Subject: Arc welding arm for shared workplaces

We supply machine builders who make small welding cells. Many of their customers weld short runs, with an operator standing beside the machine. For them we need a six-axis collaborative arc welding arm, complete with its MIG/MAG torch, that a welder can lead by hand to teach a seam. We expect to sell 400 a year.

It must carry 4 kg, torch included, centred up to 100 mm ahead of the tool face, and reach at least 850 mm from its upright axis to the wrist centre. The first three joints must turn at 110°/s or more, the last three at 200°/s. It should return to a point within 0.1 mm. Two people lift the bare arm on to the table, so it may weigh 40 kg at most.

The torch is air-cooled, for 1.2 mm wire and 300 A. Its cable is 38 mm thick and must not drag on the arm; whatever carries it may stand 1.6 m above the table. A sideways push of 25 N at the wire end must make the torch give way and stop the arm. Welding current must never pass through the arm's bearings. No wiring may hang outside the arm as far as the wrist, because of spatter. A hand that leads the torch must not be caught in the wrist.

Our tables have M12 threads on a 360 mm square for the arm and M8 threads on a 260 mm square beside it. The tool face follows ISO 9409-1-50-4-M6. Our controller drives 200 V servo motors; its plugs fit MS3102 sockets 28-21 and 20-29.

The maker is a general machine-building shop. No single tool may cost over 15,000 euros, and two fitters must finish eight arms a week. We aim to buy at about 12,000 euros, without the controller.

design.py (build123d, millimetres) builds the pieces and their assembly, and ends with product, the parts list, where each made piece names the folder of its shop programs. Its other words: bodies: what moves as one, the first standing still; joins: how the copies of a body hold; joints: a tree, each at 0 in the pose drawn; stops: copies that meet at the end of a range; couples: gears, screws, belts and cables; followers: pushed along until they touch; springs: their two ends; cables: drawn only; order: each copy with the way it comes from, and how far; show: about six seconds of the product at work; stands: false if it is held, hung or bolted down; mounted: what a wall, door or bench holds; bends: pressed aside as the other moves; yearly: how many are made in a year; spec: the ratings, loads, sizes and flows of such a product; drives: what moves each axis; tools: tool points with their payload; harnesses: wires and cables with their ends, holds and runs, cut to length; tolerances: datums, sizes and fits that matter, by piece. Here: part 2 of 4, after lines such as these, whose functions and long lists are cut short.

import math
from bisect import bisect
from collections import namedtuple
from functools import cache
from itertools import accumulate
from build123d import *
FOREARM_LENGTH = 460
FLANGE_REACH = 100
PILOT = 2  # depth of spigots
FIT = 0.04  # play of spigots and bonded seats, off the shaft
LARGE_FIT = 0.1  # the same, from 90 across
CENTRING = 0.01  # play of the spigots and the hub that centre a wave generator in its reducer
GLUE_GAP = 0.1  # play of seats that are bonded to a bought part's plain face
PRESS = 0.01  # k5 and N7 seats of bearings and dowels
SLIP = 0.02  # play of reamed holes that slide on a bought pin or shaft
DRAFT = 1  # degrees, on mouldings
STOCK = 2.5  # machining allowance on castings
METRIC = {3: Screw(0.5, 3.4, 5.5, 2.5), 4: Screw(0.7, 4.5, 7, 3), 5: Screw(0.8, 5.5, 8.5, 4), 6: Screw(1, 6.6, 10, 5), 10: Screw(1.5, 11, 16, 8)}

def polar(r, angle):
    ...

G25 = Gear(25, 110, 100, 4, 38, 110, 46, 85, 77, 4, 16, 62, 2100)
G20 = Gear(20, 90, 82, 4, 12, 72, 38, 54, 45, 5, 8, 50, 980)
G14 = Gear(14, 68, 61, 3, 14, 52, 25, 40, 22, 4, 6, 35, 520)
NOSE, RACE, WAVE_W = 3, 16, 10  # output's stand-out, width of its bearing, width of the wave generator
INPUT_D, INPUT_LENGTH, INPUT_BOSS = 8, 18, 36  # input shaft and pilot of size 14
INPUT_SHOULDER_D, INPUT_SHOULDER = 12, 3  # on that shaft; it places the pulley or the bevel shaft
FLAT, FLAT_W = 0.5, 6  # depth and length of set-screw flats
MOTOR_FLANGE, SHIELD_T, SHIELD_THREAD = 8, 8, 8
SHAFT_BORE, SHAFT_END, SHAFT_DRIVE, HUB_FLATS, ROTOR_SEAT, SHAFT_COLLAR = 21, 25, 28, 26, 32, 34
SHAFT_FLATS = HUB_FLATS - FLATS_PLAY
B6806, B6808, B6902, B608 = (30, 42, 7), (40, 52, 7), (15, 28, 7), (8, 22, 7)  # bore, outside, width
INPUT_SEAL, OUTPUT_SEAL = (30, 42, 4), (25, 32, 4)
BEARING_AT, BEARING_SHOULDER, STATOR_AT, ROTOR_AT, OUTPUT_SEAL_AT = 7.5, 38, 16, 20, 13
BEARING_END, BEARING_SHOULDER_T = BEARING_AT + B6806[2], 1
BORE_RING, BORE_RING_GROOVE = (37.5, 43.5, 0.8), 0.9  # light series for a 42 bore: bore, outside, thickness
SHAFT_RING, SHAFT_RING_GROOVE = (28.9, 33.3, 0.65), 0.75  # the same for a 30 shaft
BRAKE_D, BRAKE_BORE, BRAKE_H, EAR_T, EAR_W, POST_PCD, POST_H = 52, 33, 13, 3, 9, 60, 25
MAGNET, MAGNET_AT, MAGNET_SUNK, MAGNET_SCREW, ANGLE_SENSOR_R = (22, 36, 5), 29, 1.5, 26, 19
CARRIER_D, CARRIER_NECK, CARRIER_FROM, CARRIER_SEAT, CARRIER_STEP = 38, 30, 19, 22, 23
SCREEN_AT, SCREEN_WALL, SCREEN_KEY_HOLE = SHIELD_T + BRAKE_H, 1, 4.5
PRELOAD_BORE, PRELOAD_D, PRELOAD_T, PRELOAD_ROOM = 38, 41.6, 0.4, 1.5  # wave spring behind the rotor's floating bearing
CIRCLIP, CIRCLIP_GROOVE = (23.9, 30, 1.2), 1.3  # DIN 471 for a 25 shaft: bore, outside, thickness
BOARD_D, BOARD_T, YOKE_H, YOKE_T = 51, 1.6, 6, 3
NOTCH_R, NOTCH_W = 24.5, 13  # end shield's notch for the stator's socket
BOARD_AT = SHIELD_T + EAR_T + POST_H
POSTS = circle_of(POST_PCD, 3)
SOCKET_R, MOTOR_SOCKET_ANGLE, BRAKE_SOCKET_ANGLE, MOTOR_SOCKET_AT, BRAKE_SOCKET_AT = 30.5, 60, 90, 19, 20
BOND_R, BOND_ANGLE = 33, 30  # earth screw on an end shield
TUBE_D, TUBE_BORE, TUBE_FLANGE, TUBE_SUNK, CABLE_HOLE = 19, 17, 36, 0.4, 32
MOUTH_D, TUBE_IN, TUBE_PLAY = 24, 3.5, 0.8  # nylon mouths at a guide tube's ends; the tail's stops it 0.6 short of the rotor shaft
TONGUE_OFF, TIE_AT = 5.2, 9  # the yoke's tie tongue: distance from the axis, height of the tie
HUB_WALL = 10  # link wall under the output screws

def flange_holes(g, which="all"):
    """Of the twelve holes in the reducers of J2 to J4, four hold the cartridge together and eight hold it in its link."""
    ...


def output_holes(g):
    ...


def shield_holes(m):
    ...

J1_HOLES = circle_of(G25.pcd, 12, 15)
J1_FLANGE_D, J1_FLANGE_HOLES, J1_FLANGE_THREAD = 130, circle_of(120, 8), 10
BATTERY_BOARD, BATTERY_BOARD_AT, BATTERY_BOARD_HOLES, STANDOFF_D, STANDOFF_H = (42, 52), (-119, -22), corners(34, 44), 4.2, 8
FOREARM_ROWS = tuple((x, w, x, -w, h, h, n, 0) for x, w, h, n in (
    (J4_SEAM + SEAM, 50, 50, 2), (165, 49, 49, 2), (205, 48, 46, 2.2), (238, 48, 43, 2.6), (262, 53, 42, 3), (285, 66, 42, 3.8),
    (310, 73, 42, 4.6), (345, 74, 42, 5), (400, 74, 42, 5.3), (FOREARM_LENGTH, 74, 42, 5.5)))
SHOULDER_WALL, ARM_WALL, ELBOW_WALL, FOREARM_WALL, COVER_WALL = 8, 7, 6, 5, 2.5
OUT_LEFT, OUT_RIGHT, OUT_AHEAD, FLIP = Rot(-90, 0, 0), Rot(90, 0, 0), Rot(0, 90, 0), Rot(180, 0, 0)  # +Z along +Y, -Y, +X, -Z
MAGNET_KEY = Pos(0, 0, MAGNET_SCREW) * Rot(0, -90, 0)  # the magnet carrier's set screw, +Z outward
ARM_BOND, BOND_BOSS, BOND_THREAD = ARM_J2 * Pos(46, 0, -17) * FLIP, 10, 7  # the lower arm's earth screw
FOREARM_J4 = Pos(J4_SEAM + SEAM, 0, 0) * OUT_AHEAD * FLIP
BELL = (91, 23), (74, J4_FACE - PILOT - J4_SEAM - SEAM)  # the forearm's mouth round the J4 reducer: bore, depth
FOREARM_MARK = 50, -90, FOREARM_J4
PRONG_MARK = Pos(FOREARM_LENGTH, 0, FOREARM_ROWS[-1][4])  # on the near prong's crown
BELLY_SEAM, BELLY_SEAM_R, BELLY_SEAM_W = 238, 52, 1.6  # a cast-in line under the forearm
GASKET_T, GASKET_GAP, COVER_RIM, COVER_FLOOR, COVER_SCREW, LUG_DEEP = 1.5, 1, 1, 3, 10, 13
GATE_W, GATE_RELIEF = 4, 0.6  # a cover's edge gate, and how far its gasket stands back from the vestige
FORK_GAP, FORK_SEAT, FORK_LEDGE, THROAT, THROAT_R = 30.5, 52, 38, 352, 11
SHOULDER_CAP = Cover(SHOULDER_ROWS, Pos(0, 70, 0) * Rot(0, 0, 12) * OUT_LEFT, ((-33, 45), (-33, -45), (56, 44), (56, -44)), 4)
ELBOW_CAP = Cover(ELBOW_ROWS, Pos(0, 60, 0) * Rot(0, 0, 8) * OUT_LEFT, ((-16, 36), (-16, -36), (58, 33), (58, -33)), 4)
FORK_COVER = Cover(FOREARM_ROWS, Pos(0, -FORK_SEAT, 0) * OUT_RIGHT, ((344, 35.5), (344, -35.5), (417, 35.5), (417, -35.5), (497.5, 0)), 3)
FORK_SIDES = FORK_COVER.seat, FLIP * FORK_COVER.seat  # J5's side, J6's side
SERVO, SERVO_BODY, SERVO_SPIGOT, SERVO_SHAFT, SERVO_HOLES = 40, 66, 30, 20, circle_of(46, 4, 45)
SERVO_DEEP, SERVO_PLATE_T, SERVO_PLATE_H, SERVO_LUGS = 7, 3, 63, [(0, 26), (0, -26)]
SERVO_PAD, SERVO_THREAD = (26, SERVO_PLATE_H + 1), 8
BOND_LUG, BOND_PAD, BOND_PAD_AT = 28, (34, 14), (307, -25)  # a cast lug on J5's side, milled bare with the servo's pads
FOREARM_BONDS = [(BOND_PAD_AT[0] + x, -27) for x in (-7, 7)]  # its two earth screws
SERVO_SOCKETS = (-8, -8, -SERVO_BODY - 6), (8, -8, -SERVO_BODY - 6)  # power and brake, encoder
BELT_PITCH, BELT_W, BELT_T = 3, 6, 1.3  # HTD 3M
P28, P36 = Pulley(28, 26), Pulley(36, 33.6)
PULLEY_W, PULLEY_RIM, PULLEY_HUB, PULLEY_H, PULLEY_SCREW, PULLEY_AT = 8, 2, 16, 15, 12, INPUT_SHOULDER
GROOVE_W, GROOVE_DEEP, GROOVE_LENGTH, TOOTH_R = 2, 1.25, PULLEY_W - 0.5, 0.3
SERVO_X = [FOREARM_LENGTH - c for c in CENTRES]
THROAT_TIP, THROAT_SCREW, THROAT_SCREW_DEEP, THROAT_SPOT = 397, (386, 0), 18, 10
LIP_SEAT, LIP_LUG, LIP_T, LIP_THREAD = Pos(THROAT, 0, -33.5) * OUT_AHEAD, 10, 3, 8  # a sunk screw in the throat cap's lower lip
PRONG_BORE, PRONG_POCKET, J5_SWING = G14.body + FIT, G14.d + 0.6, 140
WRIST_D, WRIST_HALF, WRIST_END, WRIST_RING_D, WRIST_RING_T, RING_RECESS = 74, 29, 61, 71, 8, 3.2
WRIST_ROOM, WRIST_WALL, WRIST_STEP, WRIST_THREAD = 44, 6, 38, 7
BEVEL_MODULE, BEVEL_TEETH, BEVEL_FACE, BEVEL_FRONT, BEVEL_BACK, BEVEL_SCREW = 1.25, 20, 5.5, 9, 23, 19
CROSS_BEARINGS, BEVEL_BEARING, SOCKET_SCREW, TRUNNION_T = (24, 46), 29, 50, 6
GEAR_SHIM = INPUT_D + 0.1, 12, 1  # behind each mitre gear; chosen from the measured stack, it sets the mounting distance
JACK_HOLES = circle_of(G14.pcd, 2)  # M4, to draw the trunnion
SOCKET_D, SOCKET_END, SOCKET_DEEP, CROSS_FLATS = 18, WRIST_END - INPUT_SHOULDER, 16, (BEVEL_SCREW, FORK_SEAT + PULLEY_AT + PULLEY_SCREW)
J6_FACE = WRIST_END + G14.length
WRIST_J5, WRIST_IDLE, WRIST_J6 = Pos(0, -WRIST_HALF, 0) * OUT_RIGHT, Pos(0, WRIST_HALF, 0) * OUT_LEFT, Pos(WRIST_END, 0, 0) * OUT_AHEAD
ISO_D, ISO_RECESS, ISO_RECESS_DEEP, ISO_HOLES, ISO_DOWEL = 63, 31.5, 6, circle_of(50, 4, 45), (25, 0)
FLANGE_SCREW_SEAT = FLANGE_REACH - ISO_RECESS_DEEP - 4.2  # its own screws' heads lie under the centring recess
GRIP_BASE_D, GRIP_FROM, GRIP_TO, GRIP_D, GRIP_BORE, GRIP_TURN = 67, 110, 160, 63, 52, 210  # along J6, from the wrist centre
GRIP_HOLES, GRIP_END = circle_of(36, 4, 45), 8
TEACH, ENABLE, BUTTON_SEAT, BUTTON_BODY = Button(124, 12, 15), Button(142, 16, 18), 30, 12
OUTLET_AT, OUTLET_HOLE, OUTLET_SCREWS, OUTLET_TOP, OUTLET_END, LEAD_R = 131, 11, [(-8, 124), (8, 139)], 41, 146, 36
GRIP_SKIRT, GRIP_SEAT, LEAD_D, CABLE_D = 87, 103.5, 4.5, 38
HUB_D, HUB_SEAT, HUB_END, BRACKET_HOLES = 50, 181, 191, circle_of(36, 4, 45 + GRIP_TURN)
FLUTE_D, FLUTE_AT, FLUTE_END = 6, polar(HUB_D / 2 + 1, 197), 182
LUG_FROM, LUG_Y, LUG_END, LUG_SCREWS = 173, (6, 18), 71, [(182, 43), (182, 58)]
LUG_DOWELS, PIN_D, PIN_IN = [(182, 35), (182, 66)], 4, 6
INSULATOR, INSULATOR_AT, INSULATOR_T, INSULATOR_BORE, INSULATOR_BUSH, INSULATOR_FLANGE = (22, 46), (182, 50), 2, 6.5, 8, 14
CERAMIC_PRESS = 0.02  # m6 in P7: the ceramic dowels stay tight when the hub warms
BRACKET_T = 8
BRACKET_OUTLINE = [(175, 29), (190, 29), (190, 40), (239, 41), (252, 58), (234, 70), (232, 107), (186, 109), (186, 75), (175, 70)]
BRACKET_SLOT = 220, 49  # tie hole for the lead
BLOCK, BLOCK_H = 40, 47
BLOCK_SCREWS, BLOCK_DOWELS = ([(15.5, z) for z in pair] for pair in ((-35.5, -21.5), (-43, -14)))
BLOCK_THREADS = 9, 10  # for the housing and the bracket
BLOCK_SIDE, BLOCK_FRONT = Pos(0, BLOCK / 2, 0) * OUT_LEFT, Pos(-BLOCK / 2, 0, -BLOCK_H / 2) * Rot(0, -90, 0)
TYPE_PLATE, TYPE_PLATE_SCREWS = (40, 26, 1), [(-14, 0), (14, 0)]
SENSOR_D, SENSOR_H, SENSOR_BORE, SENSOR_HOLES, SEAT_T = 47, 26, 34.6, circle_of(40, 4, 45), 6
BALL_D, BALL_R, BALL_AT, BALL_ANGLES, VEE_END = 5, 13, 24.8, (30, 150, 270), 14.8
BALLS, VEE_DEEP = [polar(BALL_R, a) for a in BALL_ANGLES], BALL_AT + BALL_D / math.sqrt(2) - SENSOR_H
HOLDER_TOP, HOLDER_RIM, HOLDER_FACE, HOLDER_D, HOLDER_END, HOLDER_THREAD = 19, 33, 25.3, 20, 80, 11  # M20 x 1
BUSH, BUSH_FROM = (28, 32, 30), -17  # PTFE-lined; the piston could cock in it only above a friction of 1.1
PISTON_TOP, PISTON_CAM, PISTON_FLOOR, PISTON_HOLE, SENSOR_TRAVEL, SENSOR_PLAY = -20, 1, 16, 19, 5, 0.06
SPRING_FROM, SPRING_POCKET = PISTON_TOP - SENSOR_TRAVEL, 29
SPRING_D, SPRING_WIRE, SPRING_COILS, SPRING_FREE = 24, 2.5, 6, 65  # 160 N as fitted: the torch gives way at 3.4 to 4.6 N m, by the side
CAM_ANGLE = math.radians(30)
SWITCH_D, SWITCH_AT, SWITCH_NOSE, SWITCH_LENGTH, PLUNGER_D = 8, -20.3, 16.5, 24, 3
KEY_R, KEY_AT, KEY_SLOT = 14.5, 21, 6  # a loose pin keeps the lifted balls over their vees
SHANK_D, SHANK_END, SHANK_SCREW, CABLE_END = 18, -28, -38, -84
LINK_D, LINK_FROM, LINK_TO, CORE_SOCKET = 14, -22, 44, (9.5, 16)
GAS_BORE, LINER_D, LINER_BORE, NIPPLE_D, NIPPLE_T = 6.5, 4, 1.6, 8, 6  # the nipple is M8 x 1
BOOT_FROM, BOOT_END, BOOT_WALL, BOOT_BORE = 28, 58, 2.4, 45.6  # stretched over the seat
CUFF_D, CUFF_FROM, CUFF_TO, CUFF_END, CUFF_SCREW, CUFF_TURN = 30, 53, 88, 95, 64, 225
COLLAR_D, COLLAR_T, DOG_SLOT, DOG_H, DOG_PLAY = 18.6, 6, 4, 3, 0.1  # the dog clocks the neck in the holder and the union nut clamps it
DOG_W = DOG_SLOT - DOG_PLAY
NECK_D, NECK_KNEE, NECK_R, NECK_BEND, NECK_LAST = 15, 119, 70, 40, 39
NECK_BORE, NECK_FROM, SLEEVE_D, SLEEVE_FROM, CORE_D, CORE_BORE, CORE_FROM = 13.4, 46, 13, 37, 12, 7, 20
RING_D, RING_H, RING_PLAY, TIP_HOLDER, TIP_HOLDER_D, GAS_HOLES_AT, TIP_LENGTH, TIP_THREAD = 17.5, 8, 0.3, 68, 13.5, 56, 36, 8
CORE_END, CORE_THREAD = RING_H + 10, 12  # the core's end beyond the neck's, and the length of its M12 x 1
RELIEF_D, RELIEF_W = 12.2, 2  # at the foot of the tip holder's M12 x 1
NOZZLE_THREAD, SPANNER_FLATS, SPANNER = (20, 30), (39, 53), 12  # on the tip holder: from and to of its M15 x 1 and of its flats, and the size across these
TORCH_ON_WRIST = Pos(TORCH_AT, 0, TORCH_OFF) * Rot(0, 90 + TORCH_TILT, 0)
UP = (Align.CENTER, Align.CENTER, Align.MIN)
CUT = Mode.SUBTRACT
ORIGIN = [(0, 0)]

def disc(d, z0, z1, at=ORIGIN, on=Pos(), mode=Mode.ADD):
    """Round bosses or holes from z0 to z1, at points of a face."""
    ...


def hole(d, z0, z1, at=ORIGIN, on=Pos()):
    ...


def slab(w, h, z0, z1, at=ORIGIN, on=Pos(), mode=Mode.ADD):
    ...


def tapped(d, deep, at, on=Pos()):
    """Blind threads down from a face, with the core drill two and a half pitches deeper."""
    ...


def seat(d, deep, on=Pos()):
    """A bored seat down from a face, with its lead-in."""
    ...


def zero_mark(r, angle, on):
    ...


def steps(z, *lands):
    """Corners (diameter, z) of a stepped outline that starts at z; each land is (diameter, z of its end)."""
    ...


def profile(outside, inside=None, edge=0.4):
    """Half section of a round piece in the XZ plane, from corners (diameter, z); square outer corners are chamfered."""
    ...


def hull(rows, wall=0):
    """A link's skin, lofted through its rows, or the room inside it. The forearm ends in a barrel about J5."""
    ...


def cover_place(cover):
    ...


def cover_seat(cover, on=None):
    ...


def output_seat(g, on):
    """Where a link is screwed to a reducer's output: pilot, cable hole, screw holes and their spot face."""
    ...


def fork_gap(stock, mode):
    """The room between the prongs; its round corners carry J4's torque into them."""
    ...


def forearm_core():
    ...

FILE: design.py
def forearm_skin():
    with BuildPart() as line:
        with Locations((BELLY_SEAM + BELLY_SEAM_R, 0)):
            add(make_tube(2 * BELLY_SEAM_R + BELLY_SEAM_W, 2 * BELLY_SEAM_R - BELLY_SEAM_W, -50, -20))
        slab(BELLY_SEAM_R, 88, -50, -20, [(BELLY_SEAM, 0)], mode=Mode.INTERSECT)
        with Locations((0, 0, 0.8)):
            add(hull(FOREARM_ROWS), mode=CUT)
    with BuildPart() as skin:
        add(hull(FOREARM_ROWS))
        add(line.part, mode=CUT)
    return skin.part


@cache
def make_forearm():
    with BuildPart() as forearm:
        add(forearm_skin())
        add(forearm_core(), mode=CUT)
        fork_gap(0, CUT)
        seat(*BELL[0], FOREARM_J4)
        hole(BELL[1][0], -BELL[1][1], 0, on=FOREARM_J4)
        output_seat(G20, FOREARM_J4 * Pos(0, 0, -BELL[1][1]))
        zero_mark(*FOREARM_MARK)
        zero_mark(-FORK_GAP - 2, 90, PRONG_MARK)
        tapped(3, LIP_THREAD, ORIGIN, LIP_SEAT)
        for side, x in zip(FORK_SIDES, SERVO_X):
            cover_seat(FORK_COVER, side)
            axis = side * Pos(FOREARM_LENGTH, 0)
            hole(PRONG_POCKET, FORK_LEDGE - FORK_SEAT, 0, on=axis)
            seat(PRONG_BORE, FORK_LEDGE - FORK_GAP + 1, axis * Pos(0, 0, FORK_LEDGE - FORK_SEAT))
            hole(G14.screw, FORK_GAP - FORK_SEAT, 0, flange_holes(G14), axis)
            with BuildSketch(Plane(side * Pos(x, 0))):
                RectangleRounded(*SERVO_PAD, 5)
            extrude(amount=-SERVO_DEEP, mode=CUT)
            tapped(4, SERVO_THREAD, SERVO_LUGS, side * Pos(x, 0, -SERVO_DEEP))
            hole(METRIC[3].clear, FORK_GAP - FORK_SEAT, 0, [THROAT_SCREW], side)
            hole(THROAT_SPOT, -THROAT_SCREW_DEEP, 0, [THROAT_SCREW], side)
        with BuildSketch(Plane(FORK_SIDES[0] * Pos(BOND_PAD_AT))):
            RectangleRounded(*BOND_PAD, 5)
        extrude(amount=-SERVO_DEEP, mode=CUT)
        tapped(3, BOND_THREAD, FOREARM_BONDS, FORK_SIDES[0] * Pos(0, 0, -SERVO_DEEP))
    return forearm.part


def pillars(cover, d, z, mode):
    """Drafted rounds at a cover's screws, from z upward. The fork's screws lie so near the edge that theirs run out to it."""
    for x, y in cover.screws:
        with BuildSketch(Plane.XY.offset(z), mode=Mode.PRIVATE) as spot:
            with Locations(Pos(x, y) * Rot(0, 0, math.copysign(90, y) if y else 0) * Pos(5 * (cover is FORK_COVER), 0)):
                SlotCenterToCenter(10, d) if cover is FORK_COVER else Circle(d / 2)
        extrude(spot.sketch, 50, taper=-DRAFT, mode=mode)


@cache
def cover_dome(cover, wall):
    """The part of a link's skin beyond a seat, less the screws' recesses; with a wall, the room under it, less their pillars.
    The two caps' pillars stand free, so their roots are rounded by half the wall."""
    d, foot = 2 * cover.screw + 0.6 + 1.6 * wall, -2 if wall else COVER_FLOOR
    rounded = wall and cover in (SHOULDER_CAP, ELBOW_CAP)
    with BuildPart() as dome:
        add(cover_place(cover).inverse() * hull(cover.rows, wall))
        if rounded:
            split(bisect_by=Plane.XY.offset(foot))
            pillars(cover, d, foot, CUT)
            fillet([e for e in dome.edges() if e.is_closed and e.center().Z > COVER_RIM], wall / 2)
        split(bisect_by=Plane.XY.offset(COVER_RIM))
        extrude(dome.faces().filter_by(Plane.XY)[0], COVER_RIM + bool(wall))
        if not rounded:
            pillars(cover, d, foot, CUT)
    return dome.part


def cover_gate(cover):
    """Where the gate meets a cover's rim, along its length."""
    rim = cover_dome(cover, 0).faces().sort_by(Axis.Z)[0].outer_wire()
    return cover.gate * max(cover.gate * v.X for v in rim.vertices())


def pad_d(cover):
    """Each screw pulls a pad under the cover down on the metal, through the gasket."""
    return 2 * cover.screw - 1


def make_cover(cover):
    with BuildPart() as shell:
        add(cover_dome(cover, 0))
        add(cover_dome(cover, COVER_WALL), mode=CUT)
        disc(pad_d(cover), -GASKET_GAP, 0, cover.screws)
        hole(METRIC[cover.screw].clear, -GASKET_GAP, COVER_FLOOR, cover.screws)
    return shell.part


def make_gasket(cover, link):
    """Closed-cell foam, cut to the link's seat and the cover's rim, and squeezed by a third."""
    face = (cover.seat.inverse() * link).faces().filter_by(Plane.XY).filter_by_position(Axis.Z, -0.01, 0.01).sort_by(SortBy.AREA)[-1]
    with BuildPart() as gasket:
        extrude(face, GASKET_T, dir=(0, 0, 1))
        extrude(cover_dome(cover, 0).faces().sort_by(Axis.Z)[0], 2 * GASKET_T, both=True, mode=Mode.INTERSECT)
        hole(pad_d(cover), 0, GASKET_T, cover.screws)
        slab(2 * GATE_RELIEF, GATE_W + 2, 0, GASKET_T, [(cover_gate(cover), 0)], mode=CUT)
    return gasket.part


def make_throat_cap():
    """Closes the fork's throat; its slopes let the wrist swing 140 degrees each way."""
    high, play = 41, 0.15
    half = FORK_GAP - play
    with BuildPart() as cap:
        with BuildSketch(Plane.XZ):
            Polygon((THROAT, -high), (THROAT + 1, -high), (THROAT_TIP, -5), (THROAT_TIP, 5), (THROAT + 1, high), (THROAT, high), align=None)
        extrude(amount=FORK_GAP, both=True)
        with BuildPart(mode=CUT):
            with BuildSketch(Plane.XZ):
                Polygon((THROAT, 2 - high), (THROAT_TIP - 2, -4), (THROAT_TIP - 2, 4), (THROAT, high - 2), align=None)
                with Locations(THROAT_SCREW):
                    Circle(3.5, mode=CUT)
                    Rectangle(2, 25, mode=CUT)
            extrude(amount=FORK_GAP, both=True)
            disc(LIP_LUG + 2, 0, 18, on=LIP_SEAT, mode=CUT)
        fork_gap(play, Mode.INTERSECT)
        hole(2.3, -half, half, [THROAT_SCREW], OUT_RIGHT)
        disc(LIP_LUG - 2, 0, LIP_T, on=LIP_SEAT)
        hole(METRIC[3].clear, 0, LIP_T, on=LIP_SEAT)
        hole(METRIC[3].head + 1, LIP_T, 20, on=LIP_SEAT)
    return cap.part


def wrist_skin(stock=0):
    with BuildPart() as skin:
        with BuildSketch():
            with BuildLine():
                flank = ThreePointArc((20, 16), (42, 28.5), (WRIST_END, WRIST_RING_D / 2))
                Polyline(flank @ 1, *[(WRIST_END + stock, WRIST_RING_D / 2)] * bool(stock), (WRIST_END + stock, 0), (20, 0), flank @ 0)
            make_face()
        revolve(axis=Axis.X)
        disc(WRIST_D, -WRIST_HALF - stock, WRIST_HALF + stock, on=OUT_LEFT * Rot(0, 0, 180))
    return skin.part


def wrist_core():
    with BuildPart() as core:
        disc(WRIST_ROOM - 2 * STOCK, PILOT + WRIST_WALL + STOCK - WRIST_HALF, WRIST_HALF + STOCK, on=OUT_LEFT)
        disc(B6902[1] - 2 * STOCK, 0, WRIST_END + STOCK, on=OUT_AHEAD)
        disc(INPUT_BOSS - 2 * STOCK, WRIST_STEP + STOCK, WRIST_END + STOCK, on=OUT_AHEAD)
    return core.part


def make_wrist_housing():
    with BuildPart() as housing:
        add(wrist_skin())
        seat(B6808[1] - PRESS, B6808[2], WRIST_IDLE)
        hole(WRIST_ROOM, PILOT + WRIST_WALL - 2 * WRIST_HALF, 0, on=WRIST_IDLE)
        seat(G14.out + FIT, PILOT, WRIST_J5)
        hole(METRIC[G14.out_screw].clear, -PILOT - WRIST_WALL, 0, output_holes(G14), WRIST_J5)
        seat(INPUT_BOSS + FIT, WRIST_END - WRIST_STEP, WRIST_J6)
        zero_mark(WRIST_D / 2, 90, WRIST_J5)
        seat(B6902[1] + SLIP, WRIST_STEP, Pos(WRIST_STEP, 0, 0) * OUT_AHEAD)
        tapped(G14.screw, WRIST_THREAD, flange_holes(G14), WRIST_J6)
    return housing.part


# ================================================================ drive cartridges of J1 to J4
def race(d, z):
    """The vee of a crossed roller bearing."""
    return [(d, z - 3), (d + 6, z), (d, z + 3)]


def race_width(g):
    return g.length - g.flange if g is G14 else RACE


def make_reducer_case(g):
    """Circular spline and the bearing's outer ring."""
    back, ring = -g.length - PILOT, race_width(g)
    start = steps(back, (INPUT_SHOULDER_D + 0.05, 2.9 - g.length), (g.cup + 0.1, -ring - 0.5)) if g is G14 else steps(back, (g.cup + 0.1, -ring - 0.5))
    flange = [(g.d, g.flange - g.length)] * (g.body < g.d)
    with BuildPart() as case:
        revolve(profile(steps(back, (reducer_pilot(g), -g.length), *flange, (g.body, -NOSE)),
                        [*start, (g.out + 0.05, -ring), *race(g.out + 0.05, -(ring + NOSE) / 2), (g.out + 0.05, -NOSE)]))
        hole(METRIC[g.screw].clear, back, g.flange - g.length, flange_holes(g))
        if not flange:
            hole(METRIC[g.screw].head + 0.5, g.flange - g.length, 0, flange_holes(g))
    return case.part


def reducer_pilot(g):
    return INPUT_BOSS if g is G14 else g.cup + 10


def make_reducer_output(g):
    """Flexspline cup and the bearing's inner ring."""
    rim, ring = (3 if g is G14 else 1) - g.length, race_width(g)
    bore = [(0, 0)] if g is G14 else [(OUTPUT_SEAL[1] - 3, -OUTPUT_SEAL_AT), (OUTPUT_SEAL[1], -PILOT), (TUBE_FLANGE, 0)]
    with BuildPart() as output:
        revolve(profile([(g.cup, rim), (g.cup, -ring - 0.4), (g.out, 0.1 - ring), *race(g.out, -(ring + NOSE) / 2), (g.out, 0)], steps(rim, (g.cup - 1.2, -ring), *bore)))
        hole(g.out_screw, -2 * g.out_screw, 0, output_holes(g))
    return output.part


def two_flats(d, across, z0, z1, mode=CUT):
    with BuildSketch(Plane.XY.offset(z0), mode=Mode.PRIVATE) as section:
        Circle(d / 2)
        Rectangle(across, d, mode=Mode.INTERSECT)
    extrude(section.sketch, z1 - z0, mode=mode)


def flat(d, z0, z1):
    """A set screw's flat on a shaft."""
    slab(2, d, z0, z1, [(d / 2 - FLAT + 1, 0)], mode=CUT)


def make_wave_generator(g):
    with BuildPart() as cam:
        revolve(profile(steps(-1 - WAVE_W, (g.cup - 1.3, -1))))
        two_flats(SHAFT_DRIVE, HUB_FLATS, -1 - WAVE_W, -1)
    return cam.part


def make_motor_housing(g, m):
    with BuildPart() as housing:
        revolve(profile(steps(0, (g.d - LARGE_FIT, MOTOR_FLANGE), (m.housing, m.end)),
                        steps(0, (reducer_pilot(g) + CENTRING, PILOT), (B6806[1] - PRESS, BEARING_END), (BEARING_SHOULDER, BEARING_END + BEARING_SHOULDER_T),
                              (m.d - 6, STATOR_AT), (m.d + FIT, m.end))))
        hole(BORE_RING[1], BEARING_AT - BORE_RING_GROOVE, BEARING_AT)
        hole(g.screw, 0, MOTOR_FLANGE, flange_holes(g) + J1_HOLES if g is G25 else flange_holes(g, "own"))
        if g is not G25:
            hole(METRIC[g.screw].clear, 0, MOTOR_FLANGE, flange_holes(g, "mount"))
        tapped(3, SHIELD_THREAD, shield_holes(m), Pos(0, 0, m.end))
    return housing.part


def shaft_flats(m):
    """From and to of the flats under the wave generator, and under the brake disc and the magnet carrier's dogs."""
    return (-1 - WAVE_W, -1), (m.end + SHIELD_T + 1, m.end + CARRIER_SEAT)


def make_rotor_shaft(g, m):
    wave, brake = shaft_flats(m)
    front, back, journal = OUTPUT_SEAL_AT - 6 - g.length, m.end + MAGNET_AT - 0.5, B6806[0] + PRESS
    with BuildPart() as shaft:
        revolve(profile(steps(front, (SHAFT_END, wave[0]), (SHAFT_DRIVE - CENTRING, wave[1]), (journal, BEARING_END), (SHAFT_COLLAR, ROTOR_AT),
                              (ROTOR_SEAT - FIT, m.end - PILOT), (journal, brake[0]), (SHAFT_DRIVE - FIT, brake[1]), (SHAFT_END - FIT, back)),
                        steps(front, (SHAFT_BORE, back))))
        for span in (wave, brake):
            slab(4, SHAFT_DRIVE, *span, [(side * (SHAFT_FLATS / 2 + 2), 0) for side in (1, -1)], mode=CUT)
        add(make_tube(SHAFT_END, CIRCLIP[0], wave[0] - CIRCLIP_GROOVE, wave[0]), mode=CUT)
        add(make_tube(SHAFT_COLLAR, SHAFT_RING[0], BEARING_AT - SHAFT_RING_GROOVE, BEARING_AT), mode=CUT)
    return shaft.part


def make_ring(bore, outside, width):
    with BuildPart() as ring:
        revolve(profile(steps(0, (outside, width)), steps(0, (bore, width))))
    return ring.part


def make_bearing_ring(size, inner):
    """One ring of a sealed ball bearing; the outer one takes in the seals, and the balls, which run in the inner one's groove."""
    bore, outside, width = size
    land = bore + 0.32 * (outside - bore)
    track = lambda d, half: [(d, 0), (d, width / 2 - half), (d - 1.2, width / 2), (d, width / 2 + half), (d, width)]
    with BuildPart() as ring:
        revolve(profile(track(land, 1.2), steps(0, (bore, width))) if inner else profile(steps(0, (outside, width)), track(land + 0.1, 1.2)))
    return ring.part


def make_circlip(bore, outside, thick):  # the DIN 471 ring without its eyes
    with BuildPart() as clip:
        add(make_ring(bore, outside, thick))
        slab(3, outside, 0, thick, [(0, outside / 2)], mode=CUT)
    return clip.part


def make_preload_spring():
    """Three waves, drawn two tenths higher than they sit."""
    swing = (PRELOAD_ROOM + 0.2 - PRELOAD_T) / 2
    rims = [Edge.make_spline([Vector(*polar(d / 2, a), swing * (1 + math.cos(math.radians(3 * a))) - 0.1) for a in range(0, 360, 15)], periodic=True) for d in (PRELOAD_BORE, PRELOAD_D)]
    with BuildPart() as spring:
        add(Solid.extrude(Face.make_surface_from_curves(*rims), (0, 0, PRELOAD_T)))
    return spring.part


def make_lip_seal(size):
    bore, outside, width = size
    with BuildPart() as seal:
        revolve(profile([(outside - 2, 0), (outside, 0), (outside, width)],
                        [(outside - 2, width - 1), (bore + 3, width - 1), (bore + 2, 0.5), (bore, 0.5), (bore, 1.5), (bore + 1.5, width)], edge=0))
    return seal.part


def make_stator(m):
    """Wound and potted, with its socket on a lug that keys into the end shield."""
    with BuildPart() as stator:
        revolve(profile(steps(STATOR_AT, (m.d, m.end - 7), (m.d - 3, m.end - 2.5)), steps(STATOR_AT, (m.bore, m.end - 2.5))))
        lug = Rot(0, 0, MOTOR_SOCKET_ANGLE) * Pos(SOCKET_R, 0, m.end)
        slab(3, 10, -3, 1, [(-3.5, 0)], lug)
        slab(9, 10, 0.3, MOTOR_SOCKET_AT, on=lug)
        slab(7.2, 7.2, MOTOR_SOCKET_AT - 6.2, MOTOR_SOCKET_AT, on=lug, mode=CUT)
    return stator.part


def make_rotor(m):
    return make_ring(ROTOR_SEAT, m.bore - 1, m.end - 6 - ROTOR_AT)


def make_end_shield(m):
    """The rotor's rear bearing slides in it."""
    with BuildPart() as shield:
        revolve(profile(steps(-PILOT, (m.d + FIT - CENTRING, 0), (m.housing, SHIELD_T)), steps(-PILOT, (B6806[1] + SLIP, B6806[2] - PILOT + PRELOAD_ROOM), (BEARING_SHOULDER, SHIELD_T))))
        hole(METRIC[3].clear, 0, SHIELD_T, shield_holes(m))
        hole(3, -PILOT, SHIELD_T, [*POSTS, polar(BOND_R, BOND_ANGLE)])
        with BuildSketch(Plane.XY.offset(-PILOT)):
            with Locations(Rot(0, 0, MOTOR_SOCKET_ANGLE) * Pos(NOTCH_R + 15, 0)):
                RectangleRounded(30, NOTCH_W, 2)
        extrude(amount=SHIELD_T + PILOT, mode=CUT)
    return shield.part

def make_brake_body():
    with BuildPart() as brake:
        with BuildSketch():
            with PolarLocations(POST_PCD / 2 - 5, 3):
                SlotCenterToCenter(10, EAR_W)
        extrude(amount=EAR_T)
        revolve(profile(steps(0, (BRAKE_D, BRAKE_H)), steps(0, (BRAKE_BORE, BRAKE_H))))
        hole(47, 2.9, 5.1)
        hole(METRIC[3].clear, 0, EAR_T, POSTS)
        socket = Rot(0, 0, BRAKE_SOCKET_ANGLE) * Pos(SOCKET_R, 0, BRAKE_SOCKET_AT)
        slab(9, 8, -14, BRAKE_H - 1 - BRAKE_SOCKET_AT, [(-1, 0)], socket)
        slab(7, 8, -14, 0, on=socket)
        slab(4.8, 6.1, -4.7, 0, on=socket, mode=CUT)
    return brake.part


def make_brake_disc():
    with BuildPart() as rotor:
        revolve(profile(steps(1, (32, 3), (46, 5), (32, CARRIER_FROM - 0.2 - SHIELD_T))))
        two_flats(SHAFT_DRIVE, HUB_FLATS, 0, BRAKE_H)
    return rotor.part


def carrier_outline():
    """Corners (diameter, z) outside and inside."""
    top = MAGNET_AT + MAGNET_SUNK
    return steps(CARRIER_FROM, (CARRIER_NECK, CARRIER_STEP), (CARRIER_D, top)), steps(CARRIER_FROM, (SHAFT_END, MAGNET_AT), (MAGNET[1] + GLUE_GAP, top))


def make_magnet_carrier():
    """Its two dogs straddle the shaft's flats, so that it cannot slip round; the set screw keeps it on the shoulder, and holds it still within the dogs' play."""
    with BuildPart() as carrier:
        revolve(profile(*carrier_outline(), edge=0.2))
        slab(HUB_FLATS, CARRIER_D, CARRIER_FROM, CARRIER_SEAT, mode=CUT)
        hole(3, 0, CARRIER_D, on=MAGNET_KEY)
    return carrier.part


def make_magnet_screen():
    """Centred in the brake's bore and bonded to its back. The carrier's set screw is reached through its wall."""
    top = MAGNET_AT + MAGNET[2]
    with BuildPart() as screen:
        revolve(profile(steps(SCREEN_AT - SCREEN_WALL, (BRAKE_BORE - GLUE_GAP, SCREEN_AT), (BRAKE_D, top)),
                        steps(SCREEN_AT - SCREEN_WALL, (CARRIER_NECK + 1, SCREEN_AT + SCREEN_WALL), (BRAKE_D - 2 * SCREEN_WALL, top)), edge=0.2))
        hole(SCREEN_KEY_HOLE, 0, BRAKE_D, on=MAGNET_KEY)
    return screen.part


def make_board_post():
    with BuildPart() as post:
        with BuildSketch():
            RegularPolygon(2.75, 6, major_radius=False)
        extrude(amount=POST_H)
        disc(3, -8, 0)
        hole(3, POST_H - 8, POST_H)
    return post.part


def make_encoder_board():
    with BuildPart() as board:
        with BuildSketch() as outline:
            Circle(BOARD_D / 2)
            with PolarLocations(POST_PCD / 2 - 5, 3):
                SlotCenterToCenter(10, EAR_W)
            fillet([v for v in outline.vertices() if abs(math.hypot(v.X, v.Y) - BOARD_D / 2) < 0.01], 1.5)
        extrude(amount=BOARD_T)
        hole(SHAFT_BORE, 0, BOARD_T)
        hole(3.2, 0, BOARD_T, POSTS)
    return board.part


def make_battery_board():
    with BuildPart() as board:
        with BuildSketch():
            RectangleRounded(*BATTERY_BOARD, 2)
        extrude(amount=BOARD_T)
        hole(3.2, 0, BOARD_T, BATTERY_BOARD_HOLES)
    return board.part


def tube_mouth(z0, play):
    """Takes the end of a guide tube and covers its edge."""
    revolve(profile(steps(z0, (MOUTH_D, YOKE_H)), steps(z0, (TUBE_D + play, TUBE_IN + 0.5), (TUBE_BORE - 0.4, YOKE_H)), edge=0.5))


def tongue():
    """The harness is tied to this finger, on the joint's axis; its barb keeps the tie on."""
    slab(6, 5, TUBE_IN + 0.5, YOKE_H + 1, [(-TONGUE_OFF - 3, 0)])
    slab(2.5, 5, YOKE_H, TIE_AT + 5, [(-TONGUE_OFF - 1.25, 0)])
    slab(2.5, 8, TIE_AT + 3, TIE_AT + 5, [(-TONGUE_OFF - 1.25, 0)])


def tube_tail(g, m):
    return -g.length - m.end - BOARD_AT - BOARD_T - TUBE_IN


def make_guide_tube(g, m):
    """Turns with the output and keeps the harness off the fast shaft. The collar holds its head, and its tail runs in the yoke."""
    return make_tube(TUBE_D, TUBE_BORE, tube_tail(g, m), TUBE_IN)


def make_tube_collar():
    with BuildPart() as collar:
        revolve(profile(steps(-PILOT, (TUBE_FLANGE - 0.2, -TUBE_SUNK)), steps(-PILOT, (MOUTH_D - 2, -TUBE_SUNK))))
        tube_mouth(-PILOT, 0.2)
    return collar.part


def make_tie_yoke():
    """Stands on two of the encoder board's posts, and is the bush of the guide tube's tail."""
    x, y = POSTS[1]
    with BuildPart() as yoke:
        with BuildSketch(Plane.XY.offset(YOKE_H - YOKE_T)):
            with Locations((x, 0)):
                SlotCenterToCenter(2 * y, 7.5, rotation=90)
            with Locations((x / 2, 0)):
                Rectangle(-x, TUBE_D)
            Circle(MOUTH_D / 2 - 1, mode=CUT)
        extrude(amount=YOKE_T)
        disc(7.5, 0, YOKE_H, POSTS[1:])
        tube_mouth(0.3, TUBE_PLAY)
        tongue()
        hole(METRIC[3].clear, 0, YOKE_H, POSTS[1:])
    return yoke.part


def make_j1_flange():
    with BuildPart() as flange:
        revolve(profile(steps(-PILOT, (J1_FLANGE_D - LARGE_FIT, HUB_WALL)), steps(-PILOT, (G25.out + FIT, 0), (CABLE_HOLE, HUB_WALL))))
        hole(METRIC[G25.out_screw].clear, 0, HUB_WALL, output_holes(G25))
        hole(METRIC[5].clear, -PILOT, HUB_WALL, J1_FLANGE_HOLES)
    return flange.part


# ================================================================ wrist drive
def make_reducer_input():
    with BuildPart() as shaft:
        end = -G14.length - INPUT_LENGTH
        revolve(profile(steps(end, (INPUT_D, -G14.length - INPUT_SHOULDER), (INPUT_SHOULDER_D, 3 - G14.length), (G14.cup - 1.3, 9 - G14.length), (12, G14.flange - G14.length - 0.1))))
        flat(INPUT_D, end, end + 14)
    return shaft.part


def make_servo_case():
    with BuildPart() as case:
        with BuildSketch():
            RectangleRounded(SERVO, SERVO, 4)
        extrude(amount=-SERVO_BODY)
        disc(SERVO_SPIGOT, 0, 2.5)
        hole(INPUT_D + 0.05, -56, 3)
        hole(19, -32.1, -7.9)
        hole(3, -7, 0, SERVO_HOLES)
        slab(32, 12, -SERVO_BODY - 12, -SERVO_BODY, [(0, SERVO_SOCKETS[0][1] - 6)])
        for (x, y, z), (w, h, deep) in zip(SERVO_SOCKETS, ((10.2, 7.2, 6.2), (14.1, 4.8, 4.7))):
            slab(w, h, -deep, 0, on=Pos(x, y, z) * OUT_LEFT, mode=CUT)
    return case.part


def make_servo_shaft():
    with BuildPart() as shaft:
        revolve(profile(steps(-55, (INPUT_D, -32), (18, -8), (INPUT_D, SERVO_SHAFT))))
        flat(INPUT_D, 3, SERVO_SHAFT)
    return shaft.part


def make_servo_plate():
    """Its slots set the belt's tension."""
    half, high = SERVO / 2, SERVO_PLATE_H / 2
    with BuildPart() as plate:
        with BuildSketch() as outline:
            Polygon((half, -half), (half, half), (10, high), (-10, high), (-half, half), (-half, -half), (-10, -high), (10, -high), align=None)
            fillet(outline.vertices(), 2)
            with Locations(SERVO_LUGS):
                SlotCenterToCenter(3, METRIC[4].clear, mode=CUT)
        extrude(amount=SERVO_PLATE_T)
        hole(SERVO_SPIGOT + 0.3, 0, SERVO_PLATE_T)
        hole(METRIC[3].clear, 0, SERVO_PLATE_T, SERVO_HOLES)
    return plate.part


def groove_radius(p):
    return p.d / 2 - GROOVE_DEEP + GROOVE_W / 2


def make_pulley(p):
    with BuildPart() as pulley:
        revolve(profile(steps(0, (p.d, PULLEY_W), (p.d + 2 * PULLEY_RIM, PULLEY_W + 1.5), (PULLEY_HUB, PULLEY_H)), steps(0, (INPUT_D + SLIP, PULLEY_H))))
        with BuildSketch(mode=Mode.PRIVATE) as teeth:
            Circle(p.d / 2)
            with PolarLocations(groove_radius(p), p.teeth):
                Circle(GROOVE_W / 2, mode=CUT)
            fillet([v for v in teeth.vertices() if abs(math.hypot(v.X, v.Y) - p.d / 2) < 0.01], TOOTH_R)
        with BuildSketch():
            Circle(p.d)
            add(teeth.sketch, mode=CUT)
        extrude(amount=GROOVE_LENGTH, mode=CUT)
        hole(3, 0, PULLEY_HUB, on=Pos(0, 0, PULLEY_SCREW) * OUT_AHEAD)
    return pulley.part


def make_belt(centres, driven):  # teeth left off
    touch = 90 + math.degrees(math.asin((driven.d - P28.d) / 2 / centres))
    with BuildPart() as belt:
        with BuildSketch():
            for over, mode in ((BELT_T, Mode.ADD), (0, CUT)):
                large, small = driven.d / 2 + over, P28.d / 2 + over
                with BuildLine():
                    front, back = CenterArc((0, 0), large, -touch, 2 * touch), CenterArc((-centres, 0), small, touch, 360 - 2 * touch)
                    Line(front @ 1, back @ 0)
                    Line(back @ 1, front @ 0)
                make_face(mode=mode)
        extrude(amount=BELT_W)
    return belt.part


def make_mitre_gear():
    """Straight bevel teeth on a 45 degree cone whose apex is the origin."""
    m, s = BEVEL_MODULE, math.sqrt(0.5)
    cone = m * BEVEL_TEETH / 2 / s  # also the pitch radius of the tooth form on the back cone
    toe = 1 - BEVEL_FACE / cone
    involute = lambda r: math.tan(a := math.acos(min(cone * math.cos(math.radians(20)) / r, 1))) - a
    half = lambda r: (math.pi * m / 2 - 0.12) / (2 * cone) + involute(cone) - involute(r)
    heel = lambda r, a: Vector(r * s * math.cos(a), r * math.sin(a), 2 * cone * s - r * s * math.cos(a))
    root = heel(cone - 1.25 * m, 0)
    radii = [cone + k * m for k in (-0.8, -0.4, 0, 0.5, 1)]
    left, right = ([heel(r, side * half(r)) for r in radii] for side in (1, -1))
    feet = [heel(cone - 1.6 * m, side * half(radii[0])) for side in (1, -1)]
    forms = [Face(Wire([*(Edge.make_spline([p * k for p in flank]) for flank in (left, right)),
                        *(Edge.make_line(a * k, b * k) for a, b in ((left[-1], right[-1]), (left[0], feet[0]), feet, (feet[1], right[0])))])) for k in (toe + 0.01, 0.99)]
    with BuildPart() as tooth:
        loft(forms, ruled=True)
    with BuildPart() as gear:
        revolve(profile([(2 * root.X * toe - 1, BEVEL_FRONT), (2 * root.X * toe, root.Z * toe), (2 * root.X, root.Z), (19, root.Z + root.X - 9.5), (19, BEVEL_BACK)],
                        steps(BEVEL_FRONT, (INPUT_D + SLIP, BEVEL_BACK))))
        with PolarLocations(0, BEVEL_TEETH):
            add(tooth.part)
        hole(3, 0, 10, on=Pos(0, 0, BEVEL_SCREW) * OUT_AHEAD)
    return gear.part


def make_bevel_shaft():
    """Carries the driven mitre gear. It stands on the shoulder of the J6 reducer's input, and drives it by a set screw on its flat; its bearing floats."""
    with BuildPart() as shaft:
        revolve(profile(steps(BEVEL_FRONT, (INPUT_D, BEVEL_BACK + GEAR_SHIM[2]), (14, BEVEL_BEARING - 1), (B6902[0] + PRESS, BEVEL_BEARING + B6902[2]), (SOCKET_D, SOCKET_END))))
        seat(INPUT_D + SLIP, SOCKET_DEEP, Pos(0, 0, SOCKET_END))
        flat(INPUT_D, BEVEL_SCREW - FLAT_W / 2, BEVEL_SCREW + FLAT_W / 2)
        hole(3, 0, 10, on=Pos(0, 0, SOCKET_SCREW) * OUT_AHEAD)
    return shaft.part


def make_cross_shaft():
    """Runs on the J5 axis, from the J6 belt to the driving mitre gear."""
    near, far = CROSS_BEARINGS
    with BuildPart() as shaft:
        revolve(profile(steps(BEVEL_FRONT, (INPUT_D + PRESS / 2, near + B608[2]), (11, far), (INPUT_D + PRESS / 2, FORK_SEAT + PULLEY_AT + PULLEY_H))))
        for z in CROSS_FLATS:
            flat(INPUT_D, z - FLAT_W / 2, z + FLAT_W / 2)
    return shaft.part


def make_trunnion():
    """Screwed into the far prong; the cross shaft turns in it. It slides into the wrist's bearing, as J5's reducer alone places the wrist along the axis."""
    near, far = CROSS_BEARINGS
    start, end = WRIST_HALF - B6808[2], far + B608[2]
    with BuildPart() as trunnion:
        revolve(profile(steps(start, (B6808[0] - SLIP, WRIST_HALF + 0.3), (43, FORK_GAP + 0.5), (G14.body, FORK_LEDGE), (G14.d, FORK_LEDGE + TRUNNION_T), (30, end)),
                        steps(start, (B608[1] - PRESS, near + B608[2]), (19, far), (B608[1] - PRESS, end))))
        hole(METRIC[G14.screw].clear, FORK_LEDGE, end, flange_holes(G14))
        hole(4, FORK_LEDGE, end, JACK_HOLES)
    return trunnion.part


def make_wrist_ring():
    top = G14.flange + WRIST_RING_T
    with BuildPart() as ring:
        revolve(profile([*steps(0.3, (WRIST_RING_D, top - 1)), (WRIST_RING_D - 2, top)], steps(0.3, (G14.d + 0.1, G14.flange), (G14.body + 0.3, top)), edge=0.3))
        hole(METRIC[G14.screw].clear, G14.flange, top, flange_holes(G14))
        hole(METRIC[G14.screw].head + 0.5, top - RING_RECESS, top, flange_holes(G14))
        zero_mark(WRIST_RING_D / 2, 0, Pos(0, 0, top))
    return ring.part


def make_tool_flange():  # ISO 9409-1-50-4-M6
    with BuildPart() as flange:
        back = J6_FACE - PILOT
        revolve(profile(steps(back, (ISO_D - 0.02, FLANGE_REACH)), steps(back, (G14.out + FIT, J6_FACE), (12, FLANGE_REACH - ISO_RECESS_DEEP), (ISO_RECESS, FLANGE_REACH))))
        hole(METRIC[G14.out_screw].clear, back, FLANGE_REACH, output_holes(G14))
        hole(METRIC[G14.out_screw].head + 0.5, FLANGE_SCREW_SEAT, FLANGE_REACH, output_holes(G14))
        hole(6, back, FLANGE_REACH, ISO_HOLES)
        hole(6, back, FLANGE_REACH, [ISO_DOWEL])  # H7, for an m6 pin
        zero_mark(ISO_D / 2, 0, Pos(0, 0, back) * FLIP)
    return flange.part


# ================================================================ grip, bracket, shock sensor, torch
def make_grip_base():
    top = GRIP_FROM + PILOT
    with BuildPart() as base:
        revolve(profile(steps(GRIP_SKIRT, (GRIP_BASE_D, top)), steps(GRIP_SKIRT, (ISO_D + 0.02, FLANGE_REACH), (20, GRIP_FROM), (GRIP_D + FIT, top))))
        hole(METRIC[6].clear, FLANGE_REACH, top, ISO_HOLES)
        hole(METRIC[6].head + 1, GRIP_SEAT, top, ISO_HOLES)
        hole(6 + SLIP, FLANGE_REACH, top, [ISO_DOWEL])
        hole(5, FLANGE_REACH, top, BRACKET_HOLES)
    return base.part


def make_grip():
    with BuildPart() as grip:
        revolve(profile([(GRIP_D, GRIP_FROM), (GRIP_D, GRIP_TO - 9), (GRIP_D - 6, GRIP_TO)],
                        steps(GRIP_FROM, (GRIP_BORE, GRIP_TO - GRIP_END), (20, GRIP_TO - PILOT), (HUB_D + 0.1, GRIP_TO))))
        hole(METRIC[5].clear, GRIP_TO - GRIP_END, GRIP_TO, GRIP_HOLES)
        for b in (TEACH, ENABLE):
            hole(b.bezel + 1, BUTTON_SEAT, GRIP_D, on=Pos(0, 0, b.at) * OUT_AHEAD)
            hole(b.d, 20, GRIP_D, on=Pos(0, 0, b.at) * OUT_AHEAD)
        hole(OUTLET_HOLE, -GRIP_D, 0, [(0, OUTLET_AT)], OUT_RIGHT)
        hole(3, -GRIP_D, 0, OUTLET_SCREWS, OUT_RIGHT)
    return grip.part


def make_button(b):
    with BuildPart() as button:
        revolve(profile([*steps(-BUTTON_BODY, (b.d, 0), (b.bezel, 2), (b.bezel - 5, 4)), (b.bezel - 9, 5.5)]))
    return button.part


def make_lead_outlet():
    with BuildPart() as outlet:
        slab(25, 16, OUTLET_AT - 13, OUTLET_END, [(0, OUTLET_TOP - 8)])
        fillet(outlet.edges().filter_by(Axis.Y), 3)
        hole(GRIP_D, GRIP_FROM, GRIP_TO)
        slab(8, 16, OUTLET_AT - 5, OUTLET_END - 5, [(0, OUTLET_TOP - 9.5)], mode=CUT)
        bush = Pos(0, 0, OUTLET_AT) * OUT_LEFT
        disc(OUTLET_HOLE - 0.3, GRIP_BORE / 2 - 1, GRIP_D / 2 + 0.5, on=bush)
        hole(OUTLET_HOLE - 3.5, 0, GRIP_D / 2 + 1, on=bush)
        hole(LEAD_D, OUTLET_AT, OUTLET_END, [(0, LEAD_R)])
        hole(METRIC[3].clear, -GRIP_D, 0, OUTLET_SCREWS, OUT_RIGHT)
    return outlet.part


def make_bracket_hub():
    with BuildPart() as hub:
        with BuildSketch(Plane.XY.offset(LUG_FROM)) as outline:
            Circle(HUB_D / 2)
            with Locations((-LUG_END / 2, sum(LUG_Y) / 2)):
                Rectangle(LUG_END, LUG_Y[1] - LUG_Y[0])
            fillet(outline.vertices().filter_by_position(Axis.X, -HUB_D / 2, -1), 9)
            fillet(outline.vertices().group_by(Axis.X)[0], 3)
        extrude(amount=HUB_END - LUG_FROM)
        disc(HUB_D, GRIP_TO - PILOT, LUG_FROM)
        hole(METRIC[5].clear, GRIP_TO - PILOT, HUB_END, BRACKET_HOLES)
        hole(METRIC[5].head + 1, HUB_SEAT, HUB_END, BRACKET_HOLES)
        hole(6, *LUG_Y, [(-z, -x) for x, z in LUG_SCREWS], OUT_LEFT)
        for d, start in ((PIN_D - CERAMIC_PRESS, LUG_Y[1] - PIN_IN - 0.5), (PIN_D - 0.2, LUG_Y[0])):
            hole(d, start, LUG_Y[1], [(-z, -x) for x, z in LUG_DOWELS], OUT_LEFT)
        hole(FLUTE_D, GRIP_TO - PILOT, FLUTE_END, [FLUTE_AT])
    return hub.part


def block_holes(points):
    """The bracket's screws or dowels in the sensor's block, along and beside J6."""
    block = [(TORCH_ON_WRIST * Pos(x, 0, z)).position for x, z in points]
    return [(p.X, p.Z) for p in block]


def make_bracket_plate():
    with BuildPart() as plate:
        with BuildSketch() as outline:
            Polygon(*BRACKET_OUTLINE, align=None)
            fillet(outline.vertices(), 3)
        extrude(amount=BRACKET_T)
        hole(INSULATOR_BUSH, 0, BRACKET_T, LUG_SCREWS)
        hole(METRIC[5].clear, 0, BRACKET_T, [*block_holes(BLOCK_SCREWS), BRACKET_SLOT])
        hole(PIN_D + SLIP, 0, BRACKET_T, [*block_holes(BLOCK_DOWELS), *LUG_DOWELS])
    return plate.part


def make_bracket_insulator():
    """Stands 2 proud of the hub's lug all round, so that no spatter bridges it."""
    with BuildPart() as plate:
        with BuildSketch():
            with Locations(INSULATOR_AT):
                RectangleRounded(*INSULATOR, 3)
        extrude(amount=INSULATOR_T)
        hole(METRIC[6].clear, 0, INSULATOR_T, LUG_SCREWS)
        hole(PIN_D + 0.2, 0, INSULATOR_T, LUG_DOWELS)
    return plate.part


def make_insulating_bush():
    end = 0.3 - BRACKET_T
    with BuildPart() as bush:
        revolve(profile(steps(end, (INSULATOR_BUSH - 0.1, 0), (INSULATOR_FLANGE, INSULATOR_T)), edge=0.2))
        hole(INSULATOR_BORE, end, INSULATOR_T)
    return bush.part


def make_sensor_block():
    """Holds the torch cable's end, and the sensor's spring and switch."""
    with BuildPart() as block:
        with BuildSketch():
            RectangleRounded(BLOCK, BLOCK, 3)
        extrude(amount=-BLOCK_H)
        seat(BUSH[1] + FIT, 0.5 - BUSH_FROM)
        hole(SPRING_POCKET, SPRING_FROM, 0)
        hole(SHANK_D + FIT, -BLOCK_H, 0)
        tapped(3, BLOCK_THREADS[0], SENSOR_HOLES)
        tapped(5, BLOCK_THREADS[1], [(x, -z) for x, z in BLOCK_SCREWS], BLOCK_SIDE)
        for d, deep in ((PIN_D - PRESS, PIN_IN + 0.5), (PIN_D - 0.2, PIN_IN + 2)):
            hole(d, -deep, 0, [(x, -z) for x, z in BLOCK_DOWELS], BLOCK_SIDE)
        hole(SWITCH_D, -BLOCK / 2, 0, [(0, -SWITCH_AT)], BLOCK_SIDE)
        hole(5, -BLOCK / 2, 0, [(0, -SHANK_SCREW)], BLOCK_SIDE)
        hole(3, -BLOCK / 2, 0, TYPE_PLATE_SCREWS, BLOCK_FRONT)
    return block.part


def make_type_plate():
    with BuildPart() as plate:
        with BuildSketch():
            RectangleRounded(*TYPE_PLATE[:2], 2)
        extrude(amount=TYPE_PLATE[2])
        hole(METRIC[3].clear, 0, TYPE_PLATE[2], TYPE_PLATE_SCREWS)
    return plate.part


def make_sensor_housing():
    with BuildPart() as housing:
        revolve(profile(steps(0, (SENSOR_D, SENSOR_H)), steps(0, (BUSH[1] - FIT, BUSH_FROM + BUSH[2]), (SENSOR_BORE, SENSOR_H))))
        hole(METRIC[3].clear, 0, SENSOR_H, SENSOR_HOLES)
        hole(PIN_D - PRESS, 0, SENSOR_D, on=Pos(0, 0, KEY_AT) * OUT_LEFT)
    return housing.part


def make_sensor_seat():
    """Hardened. Its three vees centre and clock the holder without play."""
    with BuildPart() as ring:
        revolve(profile(steps(0, (SENSOR_D, SEAT_T)), [(HOLDER_D + 2.5, 0), (HOLDER_D + 2.5, SEAT_T / 2), (HOLDER_D + 5, SEAT_T)], edge=0.2))
        for angle in BALL_ANGLES:
            with BuildSketch(Plane.YZ.rotated((0, 0, angle))):
                Polygon((-VEE_DEEP, 0), (VEE_DEEP, 0), (0, VEE_DEEP), align=None)
            extrude(amount=VEE_END, mode=CUT)
            with Locations(polar(VEE_END, angle)):
                Cone(VEE_DEEP, 0, VEE_DEEP, rotation=(0, 0, angle + 180), align=UP, mode=CUT)
        hole(METRIC[3].clear, 0, SEAT_T, SENSOR_HOLES)
    return ring.part


def make_torch_holder():
    """Carries the three balls. The neck lies in its bore, with the collar's dog in the slot of its end."""
    with BuildPart() as holder:
        revolve(profile([(HOLDER_RIM - 6, HOLDER_TOP), *steps(HOLDER_TOP + 3, (HOLDER_RIM, HOLDER_FACE), (HOLDER_D, HOLDER_END))], steps(HOLDER_TOP, (NECK_D + 0.1, HOLDER_END))))
        hole(BALL_D - 0.2, BALL_AT - BALL_D / 2, HOLDER_FACE, BALLS)
        hole(BALL_D - PRESS, BALL_AT - 1.5, HOLDER_FACE, BALLS)
        with BuildSketch(Plane.XY.offset(HOLDER_TOP)):
            with Locations((0, KEY_R + 6)):
                SlotCenterToCenter(10, KEY_SLOT, rotation=90)
        extrude(amount=HOLDER_FACE - HOLDER_TOP, mode=CUT)
        slab(HOLDER_D, DOG_SLOT, HOLDER_END - DOG_H - 0.5, HOLDER_END, [(HOLDER_D / 2, 0)], mode=CUT)
    return holder.part


def make_ball():
    with BuildPart() as ball:
        Sphere(BALL_D / 2)
    return ball.part


def make_sensor_piston():
    d = BUSH[0] - SENSOR_PLAY
    with BuildPart() as piston:
        revolve(profile([(d - 2 * PISTON_CAM, PISTON_TOP), *steps(PISTON_TOP + PISTON_CAM / math.tan(CAM_ANGLE), (d, HOLDER_TOP))],
                        steps(PISTON_TOP, (SPRING_D + 0.6, PISTON_FLOOR), (PISTON_HOLE, HOLDER_TOP)), edge=0.2))
    return piston.part


def make_tube(d, bore, z0, z1):
    with BuildPart() as tube:
        disc(d, z0, z1)
        hole(bore, z0, z1)
    return tube.part


def make_sensor_spring():
    return make_tube(SPRING_D, SPRING_D - 2 * SPRING_WIRE, 0, PISTON_FLOOR - SPRING_FROM)


def make_neck_collar():
    with BuildPart() as collar:
        disc(COLLAR_D, 0, COLLAR_T)
        slab(COLLAR_D, DOG_W, -DOG_H, 0, [(COLLAR_D / 2, 0)])
        add(make_tube(COLLAR_D, NECK_D + 0.1, -DOG_H, COLLAR_T), mode=Mode.INTERSECT)
    return collar.part


def make_nozzle_insulator():
    """Shut in between the dead jacket and the live tip holder; the gas nozzle's insulating bush stops against it."""
    with BuildPart() as ring:
        revolve(profile(steps(0, (RING_D, RING_H)), steps(0, (NECK_D + FIT, RING_H / 2), (SLEEVE_D + 0.1, RING_H)), edge=0.2))
    return ring.part


def make_sensor_switch():  # with its lock nut
    nut = BLOCK / 2 - SWITCH_NOSE
    with BuildPart() as switch:
        revolve(profile(steps(0, (SWITCH_D, SWITCH_LENGTH))))
        with BuildSketch(Plane.XY.offset(nut)):
            RegularPolygon(5.5, 6, major_radius=False)
        extrude(amount=3)
        hole(PLUNGER_D + 0.05, 0, 8)
    return switch.part


def make_switch_plunger():
    with BuildPart() as plunger:
        disc(PLUNGER_D, -PLUNGER_D / 2, 8.5)
        fillet(plunger.edges().sort_by(Axis.Z)[0], PLUNGER_D / 2 - 0.01)
    return plunger.part


def boot_outline():
    """Corners (diameter, z) outside and inside."""
    w = BOOT_WALL
    return ([(BOOT_BORE + 2 * w, BOOT_FROM), (BOOT_BORE + 2 * w - 1, BOOT_END - 10), (CUFF_D + 8, BOOT_END)],
            [(BOOT_BORE, BOOT_FROM), (BOOT_BORE - 0.5, BOOT_END - 11), (CUFF_D + 5, BOOT_END - w), (CUFF_D + 0.4, BOOT_END - w), (CUFF_D + 0.4, BOOT_END)])


def make_sensor_boot():
    with BuildPart() as boot:
        revolve(profile(*boot_outline(), edge=0))
    return boot.part


def cuff_outline(threaded=True):
    """Corners (diameter, z) outside and inside."""
    return (steps(CUFF_FROM, (CUFF_D, CUFF_TO), (HOLDER_D, CUFF_END)),
            steps(CUFF_FROM, (HOLDER_D + 0.2, HOLDER_END - HOLDER_THREAD + 2), *[(HOLDER_D, HOLDER_END + 3)] * threaded,
                  (HOLDER_D - 1, HOLDER_END + COLLAR_T), (NECK_D + 0.5, CUFF_END)))


def make_holder_cuff():
    """The neck's union nut, locked by a set screw. It also closes the boot's mouth."""
    with BuildPart() as cuff:
        revolve(profile(*cuff_outline()))
        hole(5, 0, CUFF_D, on=Pos(0, 0, CUFF_SCREW) * OUT_AHEAD)
    return cuff.part


def bent(d, bore, knee, radius, angle, last, start=0):
    """Tube or rod that runs up the Z axis from start to knee, and there bends toward +X."""
    with BuildPart() as tube:
        with BuildLine(Plane.XZ) as path:
            (x, y), (dx, dy) = polar(radius, 180 - angle), polar(last, 90 - angle)
            Line((0, start), (0, knee))
            TangentArc((0, knee), (radius + x, knee + y), tangent=(0, 1))
            Line((radius + x, knee + y), (radius + x + dx, knee + y + dy))
        with BuildSketch(Plane.XY.offset(start)):
            Circle(d / 2)
            if bore:
                Circle(bore / 2, mode=CUT)
        sweep(path=path.wire())
    return tube.part


def neck_layer(d, bore, start, beyond):
    return bent(d, bore, NECK_KNEE, NECK_R, NECK_BEND, NECK_LAST + beyond, start)


def make_torch_neck():
    return neck_layer(NECK_D, NECK_BORE, NECK_FROM, RING_H / 2)


def make_insulating_sleeve():
    return neck_layer(SLEEVE_D, CORE_D, SLEEVE_FROM, RING_H)


def make_torch_core():
    """75 mm2 of copper. Its back is crimped on the link like a cable lug; its front face bears on the tip holder's floor, with 63 MPa at 8 N m."""
    d, deep = CORE_SOCKET
    with BuildPart() as core:
        add(neck_layer(CORE_D, CORE_BORE, CORE_FROM, CORE_END))
        revolve(profile([*steps(CORE_FROM - 1, (d, CORE_FROM + deep)), (d - 5, CORE_FROM + deep + 1.5)], edge=0), mode=CUT)
    return core.part


def tip_holder_outline():
    """Corners (diameter, z) outside."""
    end = RING_H + TIP_HOLDER
    return [*steps(RING_H + RING_PLAY, (NECK_D, NOZZLE_THREAD[1]), (TIP_HOLDER_D, end - 14)), (10, end - 6), (10, end)]


def make_tip_holder():
    """A spanner on its flats tightens it, and holds it while a tip is changed.
    The gas nozzle, a wearing part that is taken off for teaching, screws on its M15 x 1 with its insulating bush."""
    end = RING_H + TIP_HOLDER
    with BuildPart() as holder:
        revolve(profile(tip_holder_outline(), edge=0.15))
        hole(CORE_D, RING_H, CORE_END)
        hole(RELIEF_D, CORE_END - RELIEF_W, CORE_END)
        hole(GAS_BORE, RING_H, GAS_HOLES_AT + 2)
        tapped(6, TIP_THREAD + 2, ORIGIN, Pos(0, 0, end))
        hole(5, RING_H, end)
        hole(2, -8, 8, on=Pos(0, 0, GAS_HOLES_AT) * OUT_AHEAD)  # gas outlets
        slab(TIP_HOLDER_D, 2, *SPANNER_FLATS, [(0, side * (SPANNER / 2 + 1)) for side in (1, -1)], mode=CUT)
    return holder.part


def make_contact_tip():
    with BuildPart() as tip:
        revolve(profile([*steps(-TIP_THREAD, (6, 0), (8.5, 20)), (6, 28), (4, TIP_LENGTH)], steps(-TIP_THREAD, (1.3, TIP_LENGTH)), edge=0.3))
    return tip.part
